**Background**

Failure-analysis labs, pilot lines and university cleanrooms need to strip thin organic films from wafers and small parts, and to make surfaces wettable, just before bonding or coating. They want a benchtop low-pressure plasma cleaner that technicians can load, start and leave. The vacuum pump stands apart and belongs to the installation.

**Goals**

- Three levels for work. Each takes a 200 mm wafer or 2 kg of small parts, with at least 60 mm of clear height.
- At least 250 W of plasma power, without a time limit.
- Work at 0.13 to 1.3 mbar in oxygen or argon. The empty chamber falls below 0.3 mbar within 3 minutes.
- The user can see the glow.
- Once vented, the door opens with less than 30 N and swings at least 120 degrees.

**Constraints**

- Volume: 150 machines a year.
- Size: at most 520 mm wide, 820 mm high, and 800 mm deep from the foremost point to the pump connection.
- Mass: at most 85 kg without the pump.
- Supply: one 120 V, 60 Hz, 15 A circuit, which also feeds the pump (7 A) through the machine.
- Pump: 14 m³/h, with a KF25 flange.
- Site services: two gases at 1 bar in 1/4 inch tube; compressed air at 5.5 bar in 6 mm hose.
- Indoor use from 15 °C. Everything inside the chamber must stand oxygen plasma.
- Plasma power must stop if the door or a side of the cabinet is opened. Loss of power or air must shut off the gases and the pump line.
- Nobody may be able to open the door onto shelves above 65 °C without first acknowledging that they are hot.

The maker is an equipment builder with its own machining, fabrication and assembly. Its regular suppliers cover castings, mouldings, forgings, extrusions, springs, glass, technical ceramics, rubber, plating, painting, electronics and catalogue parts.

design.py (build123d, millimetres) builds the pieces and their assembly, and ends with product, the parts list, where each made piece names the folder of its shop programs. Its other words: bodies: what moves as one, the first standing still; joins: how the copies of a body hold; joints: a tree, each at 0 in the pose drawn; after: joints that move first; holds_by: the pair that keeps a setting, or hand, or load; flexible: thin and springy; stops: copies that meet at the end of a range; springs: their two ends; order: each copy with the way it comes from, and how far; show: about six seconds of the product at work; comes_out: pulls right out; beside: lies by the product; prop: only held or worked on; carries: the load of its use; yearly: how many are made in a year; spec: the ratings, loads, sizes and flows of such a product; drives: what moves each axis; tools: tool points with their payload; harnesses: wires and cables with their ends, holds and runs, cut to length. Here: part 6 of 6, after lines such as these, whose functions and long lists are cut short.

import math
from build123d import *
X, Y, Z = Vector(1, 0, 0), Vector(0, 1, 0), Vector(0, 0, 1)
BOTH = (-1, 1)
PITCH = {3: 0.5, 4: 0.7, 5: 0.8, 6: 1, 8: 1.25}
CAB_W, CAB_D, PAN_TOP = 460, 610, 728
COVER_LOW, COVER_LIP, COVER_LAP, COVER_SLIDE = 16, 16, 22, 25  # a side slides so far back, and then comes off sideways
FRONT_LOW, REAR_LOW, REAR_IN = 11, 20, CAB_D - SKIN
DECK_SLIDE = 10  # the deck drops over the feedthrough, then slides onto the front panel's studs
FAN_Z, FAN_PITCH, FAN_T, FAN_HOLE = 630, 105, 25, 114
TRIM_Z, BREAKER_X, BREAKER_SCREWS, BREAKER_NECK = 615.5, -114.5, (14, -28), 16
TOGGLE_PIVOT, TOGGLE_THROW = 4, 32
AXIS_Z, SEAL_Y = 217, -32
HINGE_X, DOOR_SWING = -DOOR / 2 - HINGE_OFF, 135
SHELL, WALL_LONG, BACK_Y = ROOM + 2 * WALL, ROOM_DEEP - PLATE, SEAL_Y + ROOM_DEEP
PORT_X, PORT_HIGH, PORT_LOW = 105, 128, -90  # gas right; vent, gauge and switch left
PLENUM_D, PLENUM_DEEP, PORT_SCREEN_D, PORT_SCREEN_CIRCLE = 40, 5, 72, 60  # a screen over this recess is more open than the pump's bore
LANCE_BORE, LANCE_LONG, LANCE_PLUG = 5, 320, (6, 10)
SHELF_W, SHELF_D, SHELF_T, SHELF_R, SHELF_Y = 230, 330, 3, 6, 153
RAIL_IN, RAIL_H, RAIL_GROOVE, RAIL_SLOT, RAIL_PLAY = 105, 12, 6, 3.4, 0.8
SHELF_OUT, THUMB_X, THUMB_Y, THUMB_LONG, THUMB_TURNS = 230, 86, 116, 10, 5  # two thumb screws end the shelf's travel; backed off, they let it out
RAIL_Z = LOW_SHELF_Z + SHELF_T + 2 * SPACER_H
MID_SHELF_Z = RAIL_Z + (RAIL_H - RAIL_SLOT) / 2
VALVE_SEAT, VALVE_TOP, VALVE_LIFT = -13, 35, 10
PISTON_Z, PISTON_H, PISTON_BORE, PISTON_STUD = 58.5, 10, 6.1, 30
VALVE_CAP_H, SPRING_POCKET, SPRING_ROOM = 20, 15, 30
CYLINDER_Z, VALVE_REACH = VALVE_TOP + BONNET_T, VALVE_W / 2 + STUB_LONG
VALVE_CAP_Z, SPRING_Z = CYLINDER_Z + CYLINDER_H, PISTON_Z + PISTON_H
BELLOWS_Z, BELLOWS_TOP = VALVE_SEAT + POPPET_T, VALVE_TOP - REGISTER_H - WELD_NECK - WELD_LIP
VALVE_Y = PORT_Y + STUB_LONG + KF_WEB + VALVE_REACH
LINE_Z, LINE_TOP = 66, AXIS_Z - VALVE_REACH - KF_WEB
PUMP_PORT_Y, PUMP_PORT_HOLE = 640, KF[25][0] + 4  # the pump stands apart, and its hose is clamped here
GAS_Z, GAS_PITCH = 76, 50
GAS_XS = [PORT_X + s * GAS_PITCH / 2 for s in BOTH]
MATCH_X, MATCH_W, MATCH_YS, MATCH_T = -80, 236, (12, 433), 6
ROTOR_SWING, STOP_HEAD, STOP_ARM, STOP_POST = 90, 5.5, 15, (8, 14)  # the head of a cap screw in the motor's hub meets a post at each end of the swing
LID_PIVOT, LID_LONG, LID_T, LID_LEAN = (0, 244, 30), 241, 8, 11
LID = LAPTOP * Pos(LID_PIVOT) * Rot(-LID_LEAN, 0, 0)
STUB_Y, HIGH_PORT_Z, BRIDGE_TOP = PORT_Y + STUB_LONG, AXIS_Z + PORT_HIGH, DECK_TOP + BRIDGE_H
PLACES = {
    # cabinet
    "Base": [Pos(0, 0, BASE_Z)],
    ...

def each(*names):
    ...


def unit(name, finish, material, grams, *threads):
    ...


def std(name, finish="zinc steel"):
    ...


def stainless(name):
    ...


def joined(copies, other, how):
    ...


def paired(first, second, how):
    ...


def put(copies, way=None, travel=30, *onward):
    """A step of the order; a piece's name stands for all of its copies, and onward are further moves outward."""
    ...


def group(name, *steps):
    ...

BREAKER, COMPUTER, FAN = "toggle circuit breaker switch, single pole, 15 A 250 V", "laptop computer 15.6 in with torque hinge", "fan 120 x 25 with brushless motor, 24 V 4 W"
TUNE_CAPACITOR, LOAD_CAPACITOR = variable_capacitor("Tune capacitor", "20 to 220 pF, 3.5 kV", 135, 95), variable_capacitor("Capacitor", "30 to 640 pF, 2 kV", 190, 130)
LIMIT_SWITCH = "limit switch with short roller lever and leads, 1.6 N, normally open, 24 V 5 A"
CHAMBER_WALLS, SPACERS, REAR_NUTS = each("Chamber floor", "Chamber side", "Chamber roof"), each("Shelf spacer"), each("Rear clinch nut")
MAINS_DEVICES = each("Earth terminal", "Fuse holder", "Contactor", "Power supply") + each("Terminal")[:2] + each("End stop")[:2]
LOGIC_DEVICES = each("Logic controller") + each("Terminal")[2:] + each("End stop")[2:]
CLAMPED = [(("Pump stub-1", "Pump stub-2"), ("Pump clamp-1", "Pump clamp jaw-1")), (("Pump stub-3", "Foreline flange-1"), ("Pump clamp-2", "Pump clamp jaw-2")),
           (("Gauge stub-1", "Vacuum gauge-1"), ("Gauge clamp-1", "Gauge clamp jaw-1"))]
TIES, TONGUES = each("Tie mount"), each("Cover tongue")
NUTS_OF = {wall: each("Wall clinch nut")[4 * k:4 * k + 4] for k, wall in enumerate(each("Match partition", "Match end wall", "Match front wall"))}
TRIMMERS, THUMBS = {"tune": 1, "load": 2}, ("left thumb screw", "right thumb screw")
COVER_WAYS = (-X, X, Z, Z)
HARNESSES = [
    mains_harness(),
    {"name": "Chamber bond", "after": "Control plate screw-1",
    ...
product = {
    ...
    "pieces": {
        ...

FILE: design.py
        "Earth washer": unit("serrated lock washer M5", "zinc steel", "spring steel", 0.4),
        "Earth nut": std("ISO4032 M5"),
        "Bond stud": std("STUD M4x12"),
        "Bond washer": unit("serrated lock washer M4", "zinc steel", "spring steel", 0.3),
        "Bond nut": std("ISO4032 M4"),
        "Chamber stud": stainless("ISO4026 M5x25"),
        "Chamber bond washer": unit("serrated lock washer M5", "zinc steel", "spring steel", 0.4),
        "Chamber bond nut": std("ISO4032 M5"),
        "Grommet": unit("rubber grommet 32 x 25 for 2 mm sheet", "black rubber", "rubber EPDM", 4),
        "Lead grommet": unit("rubber grommet 10 x 6 for 2 mm sheet", "black rubber", "rubber EPDM", 1),
        "Cover switch": unit(LIMIT_SWITCH, "black plastic", "PBT-GF30", 45),
        "Switch lever": unit(LIMIT_SWITCH, "stainless steel", "stainless steel 304", 4),
        "Switch screw": std("ISO7380 M4x25"),
        "Switch nut": std("ISO10511 M4"),
        "Fan": unit(FAN, "black plastic", "PBT-GF30 V0", 110),
        "Fan rotor": unit(FAN, "black plastic", "PBT-GF30 V0", 60),
        "Fan guard": unit("wire fan guard 120", "chrome", "mild steel S235", 35),
        "Fan screw": std("ISO7380 M4x35"),
        "Fan nut": std("ISO10511 M4"),
        "Mains inlet": unit("mains inlet IEC C20 with filter, 250 V 16 A", "black plastic", "PA6 V0", 130),
        "Pump outlet": unit("mains outlet IEC C13, 250 V 10 A", "black plastic", "PA6 V0", 18),
        "Data socket": unit("RJ45 panel coupler", "black plastic", "PBT-GF30", 22),
        "Socket screw": std("ISO7380 M3x10"),
        "Socket nut": std("ISO4032 M3"),
        "Laptop base": unit(COMPUTER, "#17171b plastic", "PC-ABS", 1900),
        "Laptop lid": unit(COMPUTER, "#111113 plastic", "PC-ABS", 300),
        "Laptop screen": unit(COMPUTER, "#dcecfa plastic", "glass", 300),
    },
    "bodies": {
        "cabinet": ["Base-1"],
        "door": each("Door", "Window seal", "Window", "Window cushion", "Window screen", "Viewport ring", "Viewport screw",
                     "Handle", "Handle screw", "Door magnet", "Door leaf", "Door leaf screw"),
        "shelf": each("Ground shelf", "Wafer"),
        **{name: [copy] for name, copy in zip(THUMBS, each("Thumb screw"))},
        "toggle": ["Breaker toggle-1"],
        "poppet": each("Valve poppet", "Seat seal", "Seal retainer", "Retainer washer", "Retainer screw",
                       "Valve piston", "Piston seal", "Piston bore seal", "Piston washer", "Piston nut"),
        **{f"{name} rotor": each("Tune capacitor rotor", "Capacitor rotor", "Capacitor hub", "Coupling disc", "Motor hub", "Motor shaft", "Coupling screw", "Rotor stop screw")[k - 1::2]
           for name, k in TRIMMERS.items()},
        "fan rotor": ["Fan rotor-1"],
        "laptop lid": each("Laptop lid", "Laptop screen"),
    },
    "joins": [
        # TIG. The chamber's seal is continuous and inside: 4 mm fillets in the corners, which run into the groove at the flange; that is filled in two passes
        # and dressed flush, as the stack slides over it. Outside, stitches of 50 at a pitch of 75 fill the bevels (6 mm fillets at the flange),
        # carry the corners' moment and leave the joints vented; they are dressed flat under the feet. Stubs and pipe flanges: continuous, from outside
        *joined(each("Chamber side"), "Chamber floor-1", "weld"), *joined(each("Chamber side"), "Chamber roof-1", "weld"),
        *joined(CHAMBER_WALLS + ["Pump stub-1", "Gauge stub-1"], "Chamber back-1", "weld"), *joined(CHAMBER_WALLS, "Chamber flange-1", "weld"),
        *paired(each("Chamber foot"), each("Chamber side"), "weld"), *joined(each("Chamber foot"), "Chamber floor-1", "weld"),
        *joined(each("Pump stub")[1:], "Valve body-1", "weld"), *joined(each("Foreline flange"), "Foreline-1", "weld"),
        ["Valve bellows-1", "Valve bonnet-1", "weld"],
        # spot welds
        *joined(TONGUES[:3], "Left cover-1", "weld"), *joined(TONGUES[3:], "Right cover-1", "weld"),
        # clinch parts
        *joined(each("Foot clinch nut", "Chamber clinch nut", "Base clinch nut") + REAR_NUTS[:4], "Base-1", "press"),
        *joined(each("Deck clinch nut", "Earth stud") + REAR_NUTS[4:8], "Deck-1", "press"),
        *joined(each("Rail clinch nut", "Board standoff") + REAR_NUTS[8:], "Control plate-1", "press"),
        *joined(each("Front stud"), "Front panel-1", "press"), *joined(each("Cover clinch nut"), "Rear panel-1", "press"),
        *joined(each("Bridge clinch nut"), "Generator bridge-1", "press"), *paired(each("Bond stud"), each("Front panel", "Rear panel"), "press"),
        *(join for wall, nuts in NUTS_OF.items() for join in joined(nuts, wall, "press")),
        *([flange, jaw, "clamp"] for flanges, jaws in CLAMPED for flange in flanges for jaw in jaws),
        *paired(each("Gas riser"), each("Tube fitting"), "crimp"), *paired(each("Gas riser"), each("Flow controller"), "crimp"),
        *paired(each("Gas inlet tube"), each("Flow controller"), "crimp"), *paired(each("Gas inlet tube"), each("Gas union"), "crimp"),
        *joined(each("State label", "Power label"), "Front panel-1", "glue"), *joined(each("Door magnet"), "Door-1", "glue"),
        *joined(each("RF gasket", "Catch magnet"), "Chamber flange-1", "glue"),
        *joined(TIES[:4], "Control plate-1", "glue"), *joined(TIES[4:], "Deck-1", "glue"),
        ["Input strap-1", "RF jack-1", "solder"], ["Current transformer-1", "Match board-1", "solder"],
        *joined(MAINS_DEVICES, "DIN rail-1", "snap"), *joined(LOGIC_DEVICES, "DIN rail-2", "snap"), *paired(each("Duct lid"), each("Wire duct"), "snap"),
        ["Wafer-1", "Ground shelf-1", "rests"],
    ],
    "joints": [
        # the door also floats on its pins, and magnets hold it when shut; elsewhere it swings free
        {"name": "door", "type": "hinge", "on": "cabinet", "moves": "door", "at": [HINGE_X, SEAL_Y, AXIS_Z], "axis": [0, 0, -1], "range": [0, DOOR_SWING], "holds_by": "hand"},
        {"name": "shelf", "type": "slide", "on": "cabinet", "moves": "shelf", "at": [0, SHELF_Y, RAIL_Z + RAIL_H / 2],
         "axis": [0, -1, 0], "range": [0, 325], "comes_out": True, "after": {"door": 110, **{name: 360 * THUMB_TURNS for name in THUMBS}},
         "holds_by": ["Shelf contact-1", "Ground shelf-1"]},
        # screwed down, these meet the out stops when the shelf is drawn SHELF_OUT
        *({"name": name, "type": "screw", "on": "shelf", "moves": name, "at": list(place.position), "axis": [0, 0, 1], "pitch": PITCH[4],
           "range": [0, 360 * math.ceil(THUMB_LONG / PITCH[4])], "comes_out": True} for name, place in zip(THUMBS, PLACES["Thumb screw"])),
        {"name": "breaker", "type": "hinge", "on": "cabinet", "moves": "toggle", "at": [BREAKER_X, TOGGLE_PIVOT, TRIM_Z], "axis": [-1, 0, 0],
         "range": [0, TOGGLE_THROW], "holds_by": ["Breaker-1", "Breaker toggle-1"]},
        {"name": "vacuum valve", "type": "slide", "on": "cabinet", "moves": "poppet", "at": [0, VALVE_Y, AXIS_Z + PISTON_Z], "axis": [0, 0, 1], "range": [0, VALVE_LIFT]},
        *({"name": name, "type": "hinge", "on": "cabinet", "moves": f"{name} rotor", "at": list(PLACES["Capacitor hub"][k - 1].position),
           "axis": [0, 1, 0], "range": [-ROTOR_SWING, ROTOR_SWING]} for name, k in TRIMMERS.items()),
        {"name": "fan", "type": "hinge", "on": "cabinet", "moves": "fan rotor", "at": [MATCH_X, REAR_IN - FAN_T / 2, FAN_Z], "axis": [0, 1, 0]},
        {"name": "laptop lid", "type": "hinge", "on": "cabinet", "moves": "laptop lid", "at": list(LID.position), "axis": list(LID.x_axis.direction),
         "range": [-30, 90 + LID_LEAN], "holds_by": ["Laptop base-1", "Laptop lid-1"]},
    ],
    "stops": [
        {"joint": "door", "at": 0, "between": ["Door-1", "Chamber flange-1"]},
        *({"joint": "door", "at": DOOR_SWING, "between": [f"Door leaf-{k}", f"Flange leaf-{k}"]} for k in (1, 2)),
        {"joint": "shelf", "at": 0, "between": ["Ground shelf-1", "Shelf stop screw-1"]},
        {"joint": "vacuum valve", "at": 0, "between": ["Valve poppet-1", "Valve body-1"]},
        {"joint": "vacuum valve", "at": VALVE_LIFT, "between": ["Valve piston-1", "Valve cap-1"]},
        # at power-up each rotor creeps to its first stop, where its encoder is zeroed
        *({"joint": name, "at": s * ROTOR_SWING, "between": [f"Rotor stop screw-{k}", f"Rotor stop post-{2 * k - (s < 0)}"]} for name, k in TRIMMERS.items() for s in BOTH),
    ],
    "springs": [
        {"copy": "Valve spring-1", "from": ["poppet", [0, VALVE_Y, AXIS_Z + SPRING_Z]], "to": ["cabinet", [0, VALVE_Y, AXIS_Z + VALVE_CAP_Z + SPRING_POCKET]]},
        {"copy": "Valve bellows-1", "from": ["poppet", [0, VALVE_Y, AXIS_Z + BELLOWS_Z]], "to": ["cabinet", [0, VALVE_Y, AXIS_Z + BELLOWS_TOP]]},
    ],
    "drives": [
        # 5.5 bar under the piston only lifts, and the spring takes up to 300 N of that; the spring alone shuts
        {"joint": "vacuum valve", "by": ["Valve cylinder-1", "Valve piston-1"], "rated": 640, "peak": 640, "speed": 50, "brake": False},
        # the match board's current limit sets the peak
        *({"joint": name, "by": [f"Gear motor-{k}", f"Motor shaft-{k}"], "rated": 0.3, "peak": 0.4, "speed": 90, "brake": False} for name, k in TRIMMERS.items()),
        {"joint": "fan", "by": ["Fan-1", "Fan rotor-1"], "rated": 0.01, "peak": 0.02, "speed": 14400, "brake": False},
    ],
    "tools": [{"on": "Ground shelf-1", "at": [0, SHELF_Y, MID_SHELF_Z + SHELF_T], "payload_kg": 2}],
    "carries": [{"on": [shelf], "newtons": 20} for shelf in each("RF shelf", "Ground shelf")],
    "beside": each("Laptop base", "Laptop lid", "Laptop screen"),
    "order": [
        group("base", put("Base"), put("Foot clinch nut", Z), put(each("Chamber clinch nut", "Base clinch nut"), -Z), put(REAR_NUTS[:4], -Y), put("Rubber foot", -Z),
              put("Deck pillar", Z), put(each("Pillar screw")[:2], -Z)),
        put("@base"),
        group("chamber", put("Chamber floor"), put("Chamber side", Z), put("Chamber roof", Z),
              group("back", put("Chamber back"), put(["Pump stub-1", "Gauge stub-1"], Y)), put("@back", Y),
              put("Chamber flange", -Y), put("Chamber foot-1", -X), put("Chamber foot-2", X)),
        put("@chamber", Z, 60), put("Chamber bolt", Z),
        # port screens, feedthrough, lance and electrodes
        put("Port screen", -Y, 400), put("Port screen screw", -Y, 400),
        put("Insulator seal", Z), put("Feed insulator", Z, 40), put("Feed flange", Z, 45), put("Feed flange screw", Z),
        put("Conductor seal", Z), put("Feed conductor", Z, 100), put("Feed washer-1", -Z), put("Feed disc spring-1", -Z), put("Feed disc spring-2", -Z), put("Feed nut-1", -Z),
        group("lance", put("Gas lance"), put("Lance nut", Y), put("Gas plug", -Y)), put("@lance", -Y, 400), put("Lance stay", -Y, 120), put("Lance stay screw", -Z),
        group("stack", put("Stack base"), put("Stack post", Z), put(SPACERS[:4], Z, 220), put("RF shelf-1", Z, 220), put(SPACERS[4:8], Z, 220), put(SPACERS[8:12], Z, 220),
              *(step for k in (1, 2) for step in (
                  group(f"rail {k}", put(f"Shelf rail-{k}"), put([f"Shelf stop screw-{k}", f"Shelf contact-{k}"], Z), put([f"Shelf contact-{k + 2}", f"Out stop-{k}"], -Z),
                        *(put(each(name)[2 * k - 2:2 * k], way) for name, way in (("Shelf contact screw", Z), ("Shelf contact nut", -Z), ("Out stop screw", -Z)))),
                  put(f"@rail {k}", Z, 120))),
              put(SPACERS[12:16], Z, 120), put(SPACERS[16:], Z, 120),
              *(step for k, s in enumerate(BOTH) for step in (put(f"Ground bus-{k + 1}", X * s, 50), put(each("Ground bus screw")[4 * k:4 * k + 4], Z, 55, X * -40 * s, Y * -250),
                                                              put(each("Ground bus screw")[4 * k + 8:4 * k + 12], X * s))),
              put("RF bus", -X, 50), put(each("RF bus screw")[:2], Z, 15, X * 30, Y * -150), put(each("RF bus nut")[:2], -Z, 15),
              put("RF shelf-2", Z, 40), put("Spacer cap", Z), put("Post washer", Z), put(each("Post disc spring")[:4], Z), put(each("Post disc spring")[4:], Z), put("Post nut", Z),
              put("Feed strap", Z), put(each("RF bus screw")[2:], Z), put(each("RF bus nut")[2:], -Z, 15)),
        put("Stack locating screw", Z, 20, Y * -400), put("@stack", -Y, 400), put("Stack screw", Z, 20, Y * -80),
        *(put(screw, Z, 60, X * -40 * s, Y * -250) for screw, s in zip(each("Floor screw"), BOTH)),
        put("Feed washer-2", -Z), put("Feed nut-2", -Z), put("Ground shelf", -Y, 400), put("Thumb screw", Z, 20, Y * -350), put("Wafer", Z, 20, Y * -300),
        # vacuum line
        group("valve", put("Valve body"), put("Pump stub-2", -Y), put("Pump stub-3", -Z), put("Bonnet seal", Z),
              group("valve insert", put("Valve poppet"), put("Valve bellows", Z, 100), put("Valve bonnet", Z, 60),
                    put("Seat seal", -Z), put("Seal retainer", -Z), put("Retainer washer", -Z), put("Retainer screw", -Z)),
              put("@valve insert", Z, 60),
              group("cylinder", put("Valve cylinder"), put("Stem seal", -Z)), put("@cylinder", Z, 60),
              group("piston", put("Valve piston"), put("Piston seal", Z, 10)), put("@piston", Z, 40),
              put("Piston bore seal", Z), put("Piston washer", Z), put("Piston nut", Z), put("Valve spring", Z),
              put("Valve cap", Z), put("Valve screw", Z, 90), put("Pilot valve", Y),
              group("lower ring", put("Pump centring ring-2"), put("Pump line seal-2", Z)), put("@lower ring", -Z),
              group("foreline", put("Foreline"), put("Foreline flange-1", Z), put("Foreline flange-2", Y)), put("@foreline", -Z),
              put("Pump clamp jaw-2", Y, 260), put("Pump clamp-2", -Y, 80)),
        group("upper ring", put("Pump centring ring-1"), put("Pump line seal-1", Y)), put("@upper ring", Y), put("Pipe saddle", Z), put("@valve", Y, 20),
        put("Pump clamp jaw-1", -X, 50, Y * 300), put("Pump clamp-1", X, 260), put("Saddle cap", Z), put("Saddle screw", Z, 80),
        group("gauge ring", put("Gauge centring ring"), put("Gauge seal", Y)), put("@gauge ring", Y), put("Vacuum gauge", Y),
        put("Gauge clamp jaw", -Z, 40, Y * 300), put("Gauge clamp", Z, 200),
        put(["Port seal-1", "Port seal-5", "Vent seal-1"], Y), put("Vacuum switch", Y), put("Temperature switch", Y, 45), put("Vent valve", Y), put("Vent filter", Y),
        put("Chamber stud", Y), put("Chamber bond washer-1", Y), put("Chamber bond nut-1", Y),
        # gas
        group("manifold", put("Gas manifold"), put("Port seal-2", X), put("Gallery plug", X), put(each("Port seal")[2:4], -Z), put("Tube fitting", -Z),
              put("Gas valve", Y), put("Gas valve screw", Y, 50), put("Manifold seal", -Y)),
        put("@manifold", Y), put("Manifold screw", Y, 60), put("Gas riser", -Z, 20),
        group("gas panel", put("Gas bracket"), put("Flow controller", Z), put("Flow controller screw", -Z)), put("@gas panel", Y, 25), put("Gas bracket screw", Z),
        put("Gas inlet tube", Y), put("Gas union", Y),
        # front panel and deck
        group("front", put("Front panel"), put("Front stud", -Y), put("Bond stud-1", -Y), put("Bond washer-1", Y), put("Bond nut-1", Y),
              put("Nameplate", -Y), put("Nameplate rivet", -Y), put(each("State label", "Power label"), -Y),
              put(each("Breaker", "Breaker toggle"), Y, 4, Y * 42 + Z * 12), put("Breaker screw", -Y)),
        put("@front", -Y, 10, Z * 420), put(each("Front nut")[:2], Y, 15),
        group("deck", put("Deck"), put(each("Deck clinch nut", "Earth stud"), -Z), put(REAR_NUTS[4:8], -Y),
              put(each("Earth nut")[:4] + each("Grommet")[:2] + each("Lead grommet"), Z),
              put(each("Cover switch", "Switch lever"), -Z), put("Switch screw", Z), put("Switch nut", -Z)),
        put("@deck", Y, DECK_SLIDE, Z * 45, Y * 620), put(each("Front nut")[2:], Y, 15, Z * 50, Y * 620), put(each("Pillar screw")[2:], Z),
        put("Door switch nut", Z), put("Door switch", Y, 50, Z * 50, Y * 620), put(TIES[4:7], -Z, 8, Y * 200), put(TIES[7], Z),
        # matching network; the screws of motors, couplings and stop posts, and the legs and their studs, take thread locker
        group("match", put("Match base"), put(each(*TUNE_CAPACITOR), Z), put(each(*LOAD_CAPACITOR), Z),
              put("Capacitor screw", Z), *(put(each("Capacitor hub", "Coupling disc", "Motor hub")[k::2], Y) for k in (0, 1)),
              group("motors", put("Match partition"), put(NUTS_OF["Match partition-1"], -Z), put("Rotor stop post", -Y), put("Stop post screw", Y),
                    *(put([f"Gear motor-{k}", f"Motor shaft-{k}"], Y) for k in (1, 2)), put("Motor screw", -Y)), put("@motors", Y),
              put(each("Match wall screw")[:3], Z), put(each("Coupling screw")[2:], X, 10, Y * -12, Z * 100), put(each("Coupling screw")[:2] + each("Rotor stop screw"), Z),
              put(each("Standoff insulator", "Fixed capacitor", "Board spacer"), Z),
              group("match board", put("Match board"), put("Current transformer", Z)), put("@match board", Z, 3, Y * 110), put("Match board screw", Z), put("Input strap", Y, 130),
              group("end wall", put("Match end wall"), put(NUTS_OF["Match end wall-1"], -Z), put(each("RF jack", "Match socket"), -Y), put(each("RF jack nut", "Match socket nut"), Y)),
              put("@end wall", Y), put(each("Match wall screw")[3:6], Z),
              # a gauge in the base's hole centres the feed socket while its strap is screwed down
              group("output", put("Output strap"), put("Feed socket", -Z), put("Feed socket nut", Z)), put("@output", Z),
              put(each("Load strap", "Tune strap", "Earth strap"), Z), put("Strap screw", Z, 15),
              put("Coil terminal", Z), put("Match coil", Z), put("Coil screw-1", -X, 10), put("Coil screw-2", X, 10),
              group("front wall", put("Match front wall"), put(NUTS_OF["Match front wall-1"], -Z)), put("@front wall", Z), put(each("Match wall screw")[6:], Z),
              put("Match hood", Z, 140), put("Hood screw", Z), put("Hood top screw", Z)),
        put(each("Feed pin", "Return gasket", "Match leg"), Z, 50), put("Match stud", Z), put("@match", Z, 48, Y * 90, Z * 330),
        put("Match washer", Z, 140, Y * 620), put("Match nut", Z, 140, Y * 620),
        # generator and controls
        group("generator", put("Generator bridge"), put("Bridge clinch nut", -Z), put("RF generator", Z),
              put(each("Generator screw")[::2], Z, 150), put(each("Generator screw")[1::2], Z, 12, Y * 60)),
        put("@generator", Y, 25, Z * 340), put("Bridge screw", Z), put("RF plug", Y, 40, Z * 330),
        group("controls", put("Control plate"), put(each("Rail clinch nut", "Board standoff"), -X), put(REAR_NUTS[8:], -Y),
              put(each("Grommet")[2:5], X), put(TIES[:2], X), put(TIES[2:4], -X),
              put(each("DIN rail", "Wire duct"), X), put("Rail screw", X, 50), *(put(copy, X) for copy in MAINS_DEVICES + LOGIC_DEVICES),
              put("Interface board", X), put("Interface board screw", X)),
        put("@controls", Z), put("Control plate screw", Z, 15, X * 100, Z * 330), put("Chamber bond washer-2", Y, 20, X * 100), put("Chamber bond nut-2", Y, 20, X * 100),
        group("rear", put("Rear panel"), *(put(each("Cover clinch nut")[2 * k:2 * k + 2], -way) for k, way in enumerate(COVER_WAYS)),
              put("Bond stud-2", Y), put("Bond washer-2", -Y), put("Bond nut-2", -Y), put(each("Fan", "Fan rotor"), -Y),
              put("Fan guard-1", Y), put("Fan guard-2", -Y), put("Fan screw", Y, 40), put("Fan nut", -Y),
              put(each("Mains inlet", "Pump outlet", "Data socket", "Air union"), Y, 60), put("Socket screw", Y), put(each("Socket nut", "Air union nut"), -Y)),
        put("@rear", Y, 70), put("Rear screw", Y), put("Gas union nut", Y), put("Gas inlet nut", Y), put("Duct lid", X),
        put("Earth washer", Z, 30, Y * -30, X * 80), put(each("Earth nut")[4:], Z, 30, Y * -30, X * 80),
        put("Bond washer-3", Y, 40, Z * 130), put("Bond nut-3", Y, 40, Z * 130), put("Bond washer-4", -Y, 45, X * 110), put("Bond nut-4", -Y, 45, X * 110),
        # door
        put(each("Door seal", "RF gasket", "Catch magnet"), -Y),
        group("door", put("Door"), put("Door magnet", Y), put("Window seal", -Y), put("Window", -Y), put("Window cushion", -Y), put("Window screen", -Y),
              put("Viewport ring", -Y), put("Viewport screw", -Y), put("Handle", -Y), put("Handle screw", -Y, 50),
              *(step for k in (1, 2) for step in (
                  group(f"hinge {k}", put(f"Flange leaf-{k}"), put(f"Hinge washer-{k}", -Y), put(f"Door leaf-{k}", -Y),
                        put(f"Hinge pin-{k}", Z, 60), put([f"Hinge clip-{k}", f"Hinge clip-{k + 2}"], X, 10)),
                  put(f"@hinge {k}", -X))),
              put("Door leaf screw", -X)),
        put("@door", -Y), put("Flange leaf screw", -X),
        put("Top cover", Z),
        group("left side", put("Left cover"), put(TONGUES[:3], X)), put("@left side", Y, COVER_SLIDE, X * -60),
        group("right side", put("Right cover"), put(TONGUES[3:], -X)), put("@right side", Y, COVER_SLIDE, X * 60),
        *(put(each("Cover screw")[2 * k:2 * k + 2], way) for k, way in enumerate(COVER_WAYS)),
        put(each("Laptop base", "Laptop lid", "Laptop screen"), Z),
    ],
    "harnesses": HARNESSES,
    "show": [
        {"move": {"breaker": TOGGLE_THROW}, "seconds": 0.4},
        {"move": {"door": 115, "fan": 720}, "seconds": 1.2},
        {"move": {"shelf": 150, "fan": 1200}, "seconds": 0.8},
        {"move": {"shelf": 0, "fan": 1680}, "seconds": 0.8},
        {"move": {"door": 0, "fan": 2400}, "seconds": 1.2},
        {"move": {"vacuum valve": VALVE_LIFT, "fan": 2700}, "seconds": 0.5},
        {"move": {"tune": 80, "load": -70, "fan": 3300}, "seconds": 1},
        {"move": {"tune": -10, "load": 20, "fan": 3900}, "seconds": 1},
        {"move": {"vacuum valve": 0, "fan": 4200}, "seconds": 0.5},
    ],
    "spec": {
        "grams": 70000,  # an estimate, with the laptop and without the pump; the machine holds no oil
        # mbar is the base pressure, without gas; recipes run at 0.13 to 1.3 mbar, on about 20 to 290 sccm
        "volts": 120, "watts": 1440, "mbar": 0.05, "bar": 1, "range_c": [15, 200], "meets": ["O2 plasma"],
        "vacuum": CHAMBER_WALLS + each("Chamber back", "Chamber flange", "Door", "Window", "Feed insulator", "Feed conductor", "Pump stub", "Gauge stub",
                                       "Valve body", "Valve poppet", "Valve bellows", "Valve bonnet", "Foreline", "Foreline flange"),
        "wetted": each("Gas inlet tube", "Gas riser", "Gas manifold", "Gas lance", "RF shelf", "Ground shelf", "Shelf rail", "Feed insulator", "Feed conductor"),
        "loads": [{"in": "Valve cylinder-1", "bar": 5.5}],
        "flows": [
            {"of": "air", "bar": 1, "in": [0, BACK_Y + PLENUM_DEEP, AXIS_Z], "out": [0, PUMP_PORT_Y - 6, LINE_Z],
             "open": {"vacuum valve": VALVE_LIFT}, "shut": {"vacuum valve": 0}, "bore": 8},
            # the flow controllers and shut-off valves are shut without current, and are drawn open
            *({"of": gas, "bar": 1, "in": [x, CAB_D + 8, GAS_Z], "out": [PORT_X, BACK_Y - LANCE_LONG / 2, HIGH_PORT_Z], "bore": 2} for gas, x in zip(("oxygen", "argon"), GAS_XS)),
        ],
        "mates": [
            ["Foreline flange-2", "KF25 flange", [0, PUMP_PORT_Y, LINE_Z], [0, 1, 0]],
            ["Foreline flange-1", "KF25 flange", [0, VALVE_Y, LINE_TOP], [0, 0, 1]],
            ["Pump stub-1", "KF25 flange", [0, STUB_Y, AXIS_Z], [0, 1, 0]],
            ["Pump stub-2", "KF25 flange", [0, VALVE_Y - VALVE_REACH, AXIS_Z], [0, -1, 0]],
            ["Pump stub-3", "KF25 flange", [0, VALVE_Y, AXIS_Z - VALVE_REACH], [0, 0, -1]],
            ["Gauge stub-1", "KF16 flange", [-PORT_X, STUB_Y, AXIS_Z], [0, 1, 0]],
            ["RF jack-1", "N jack"],
            *([copy, "MFC foot"] for copy in each("Flow controller")),
        ],
    },
}
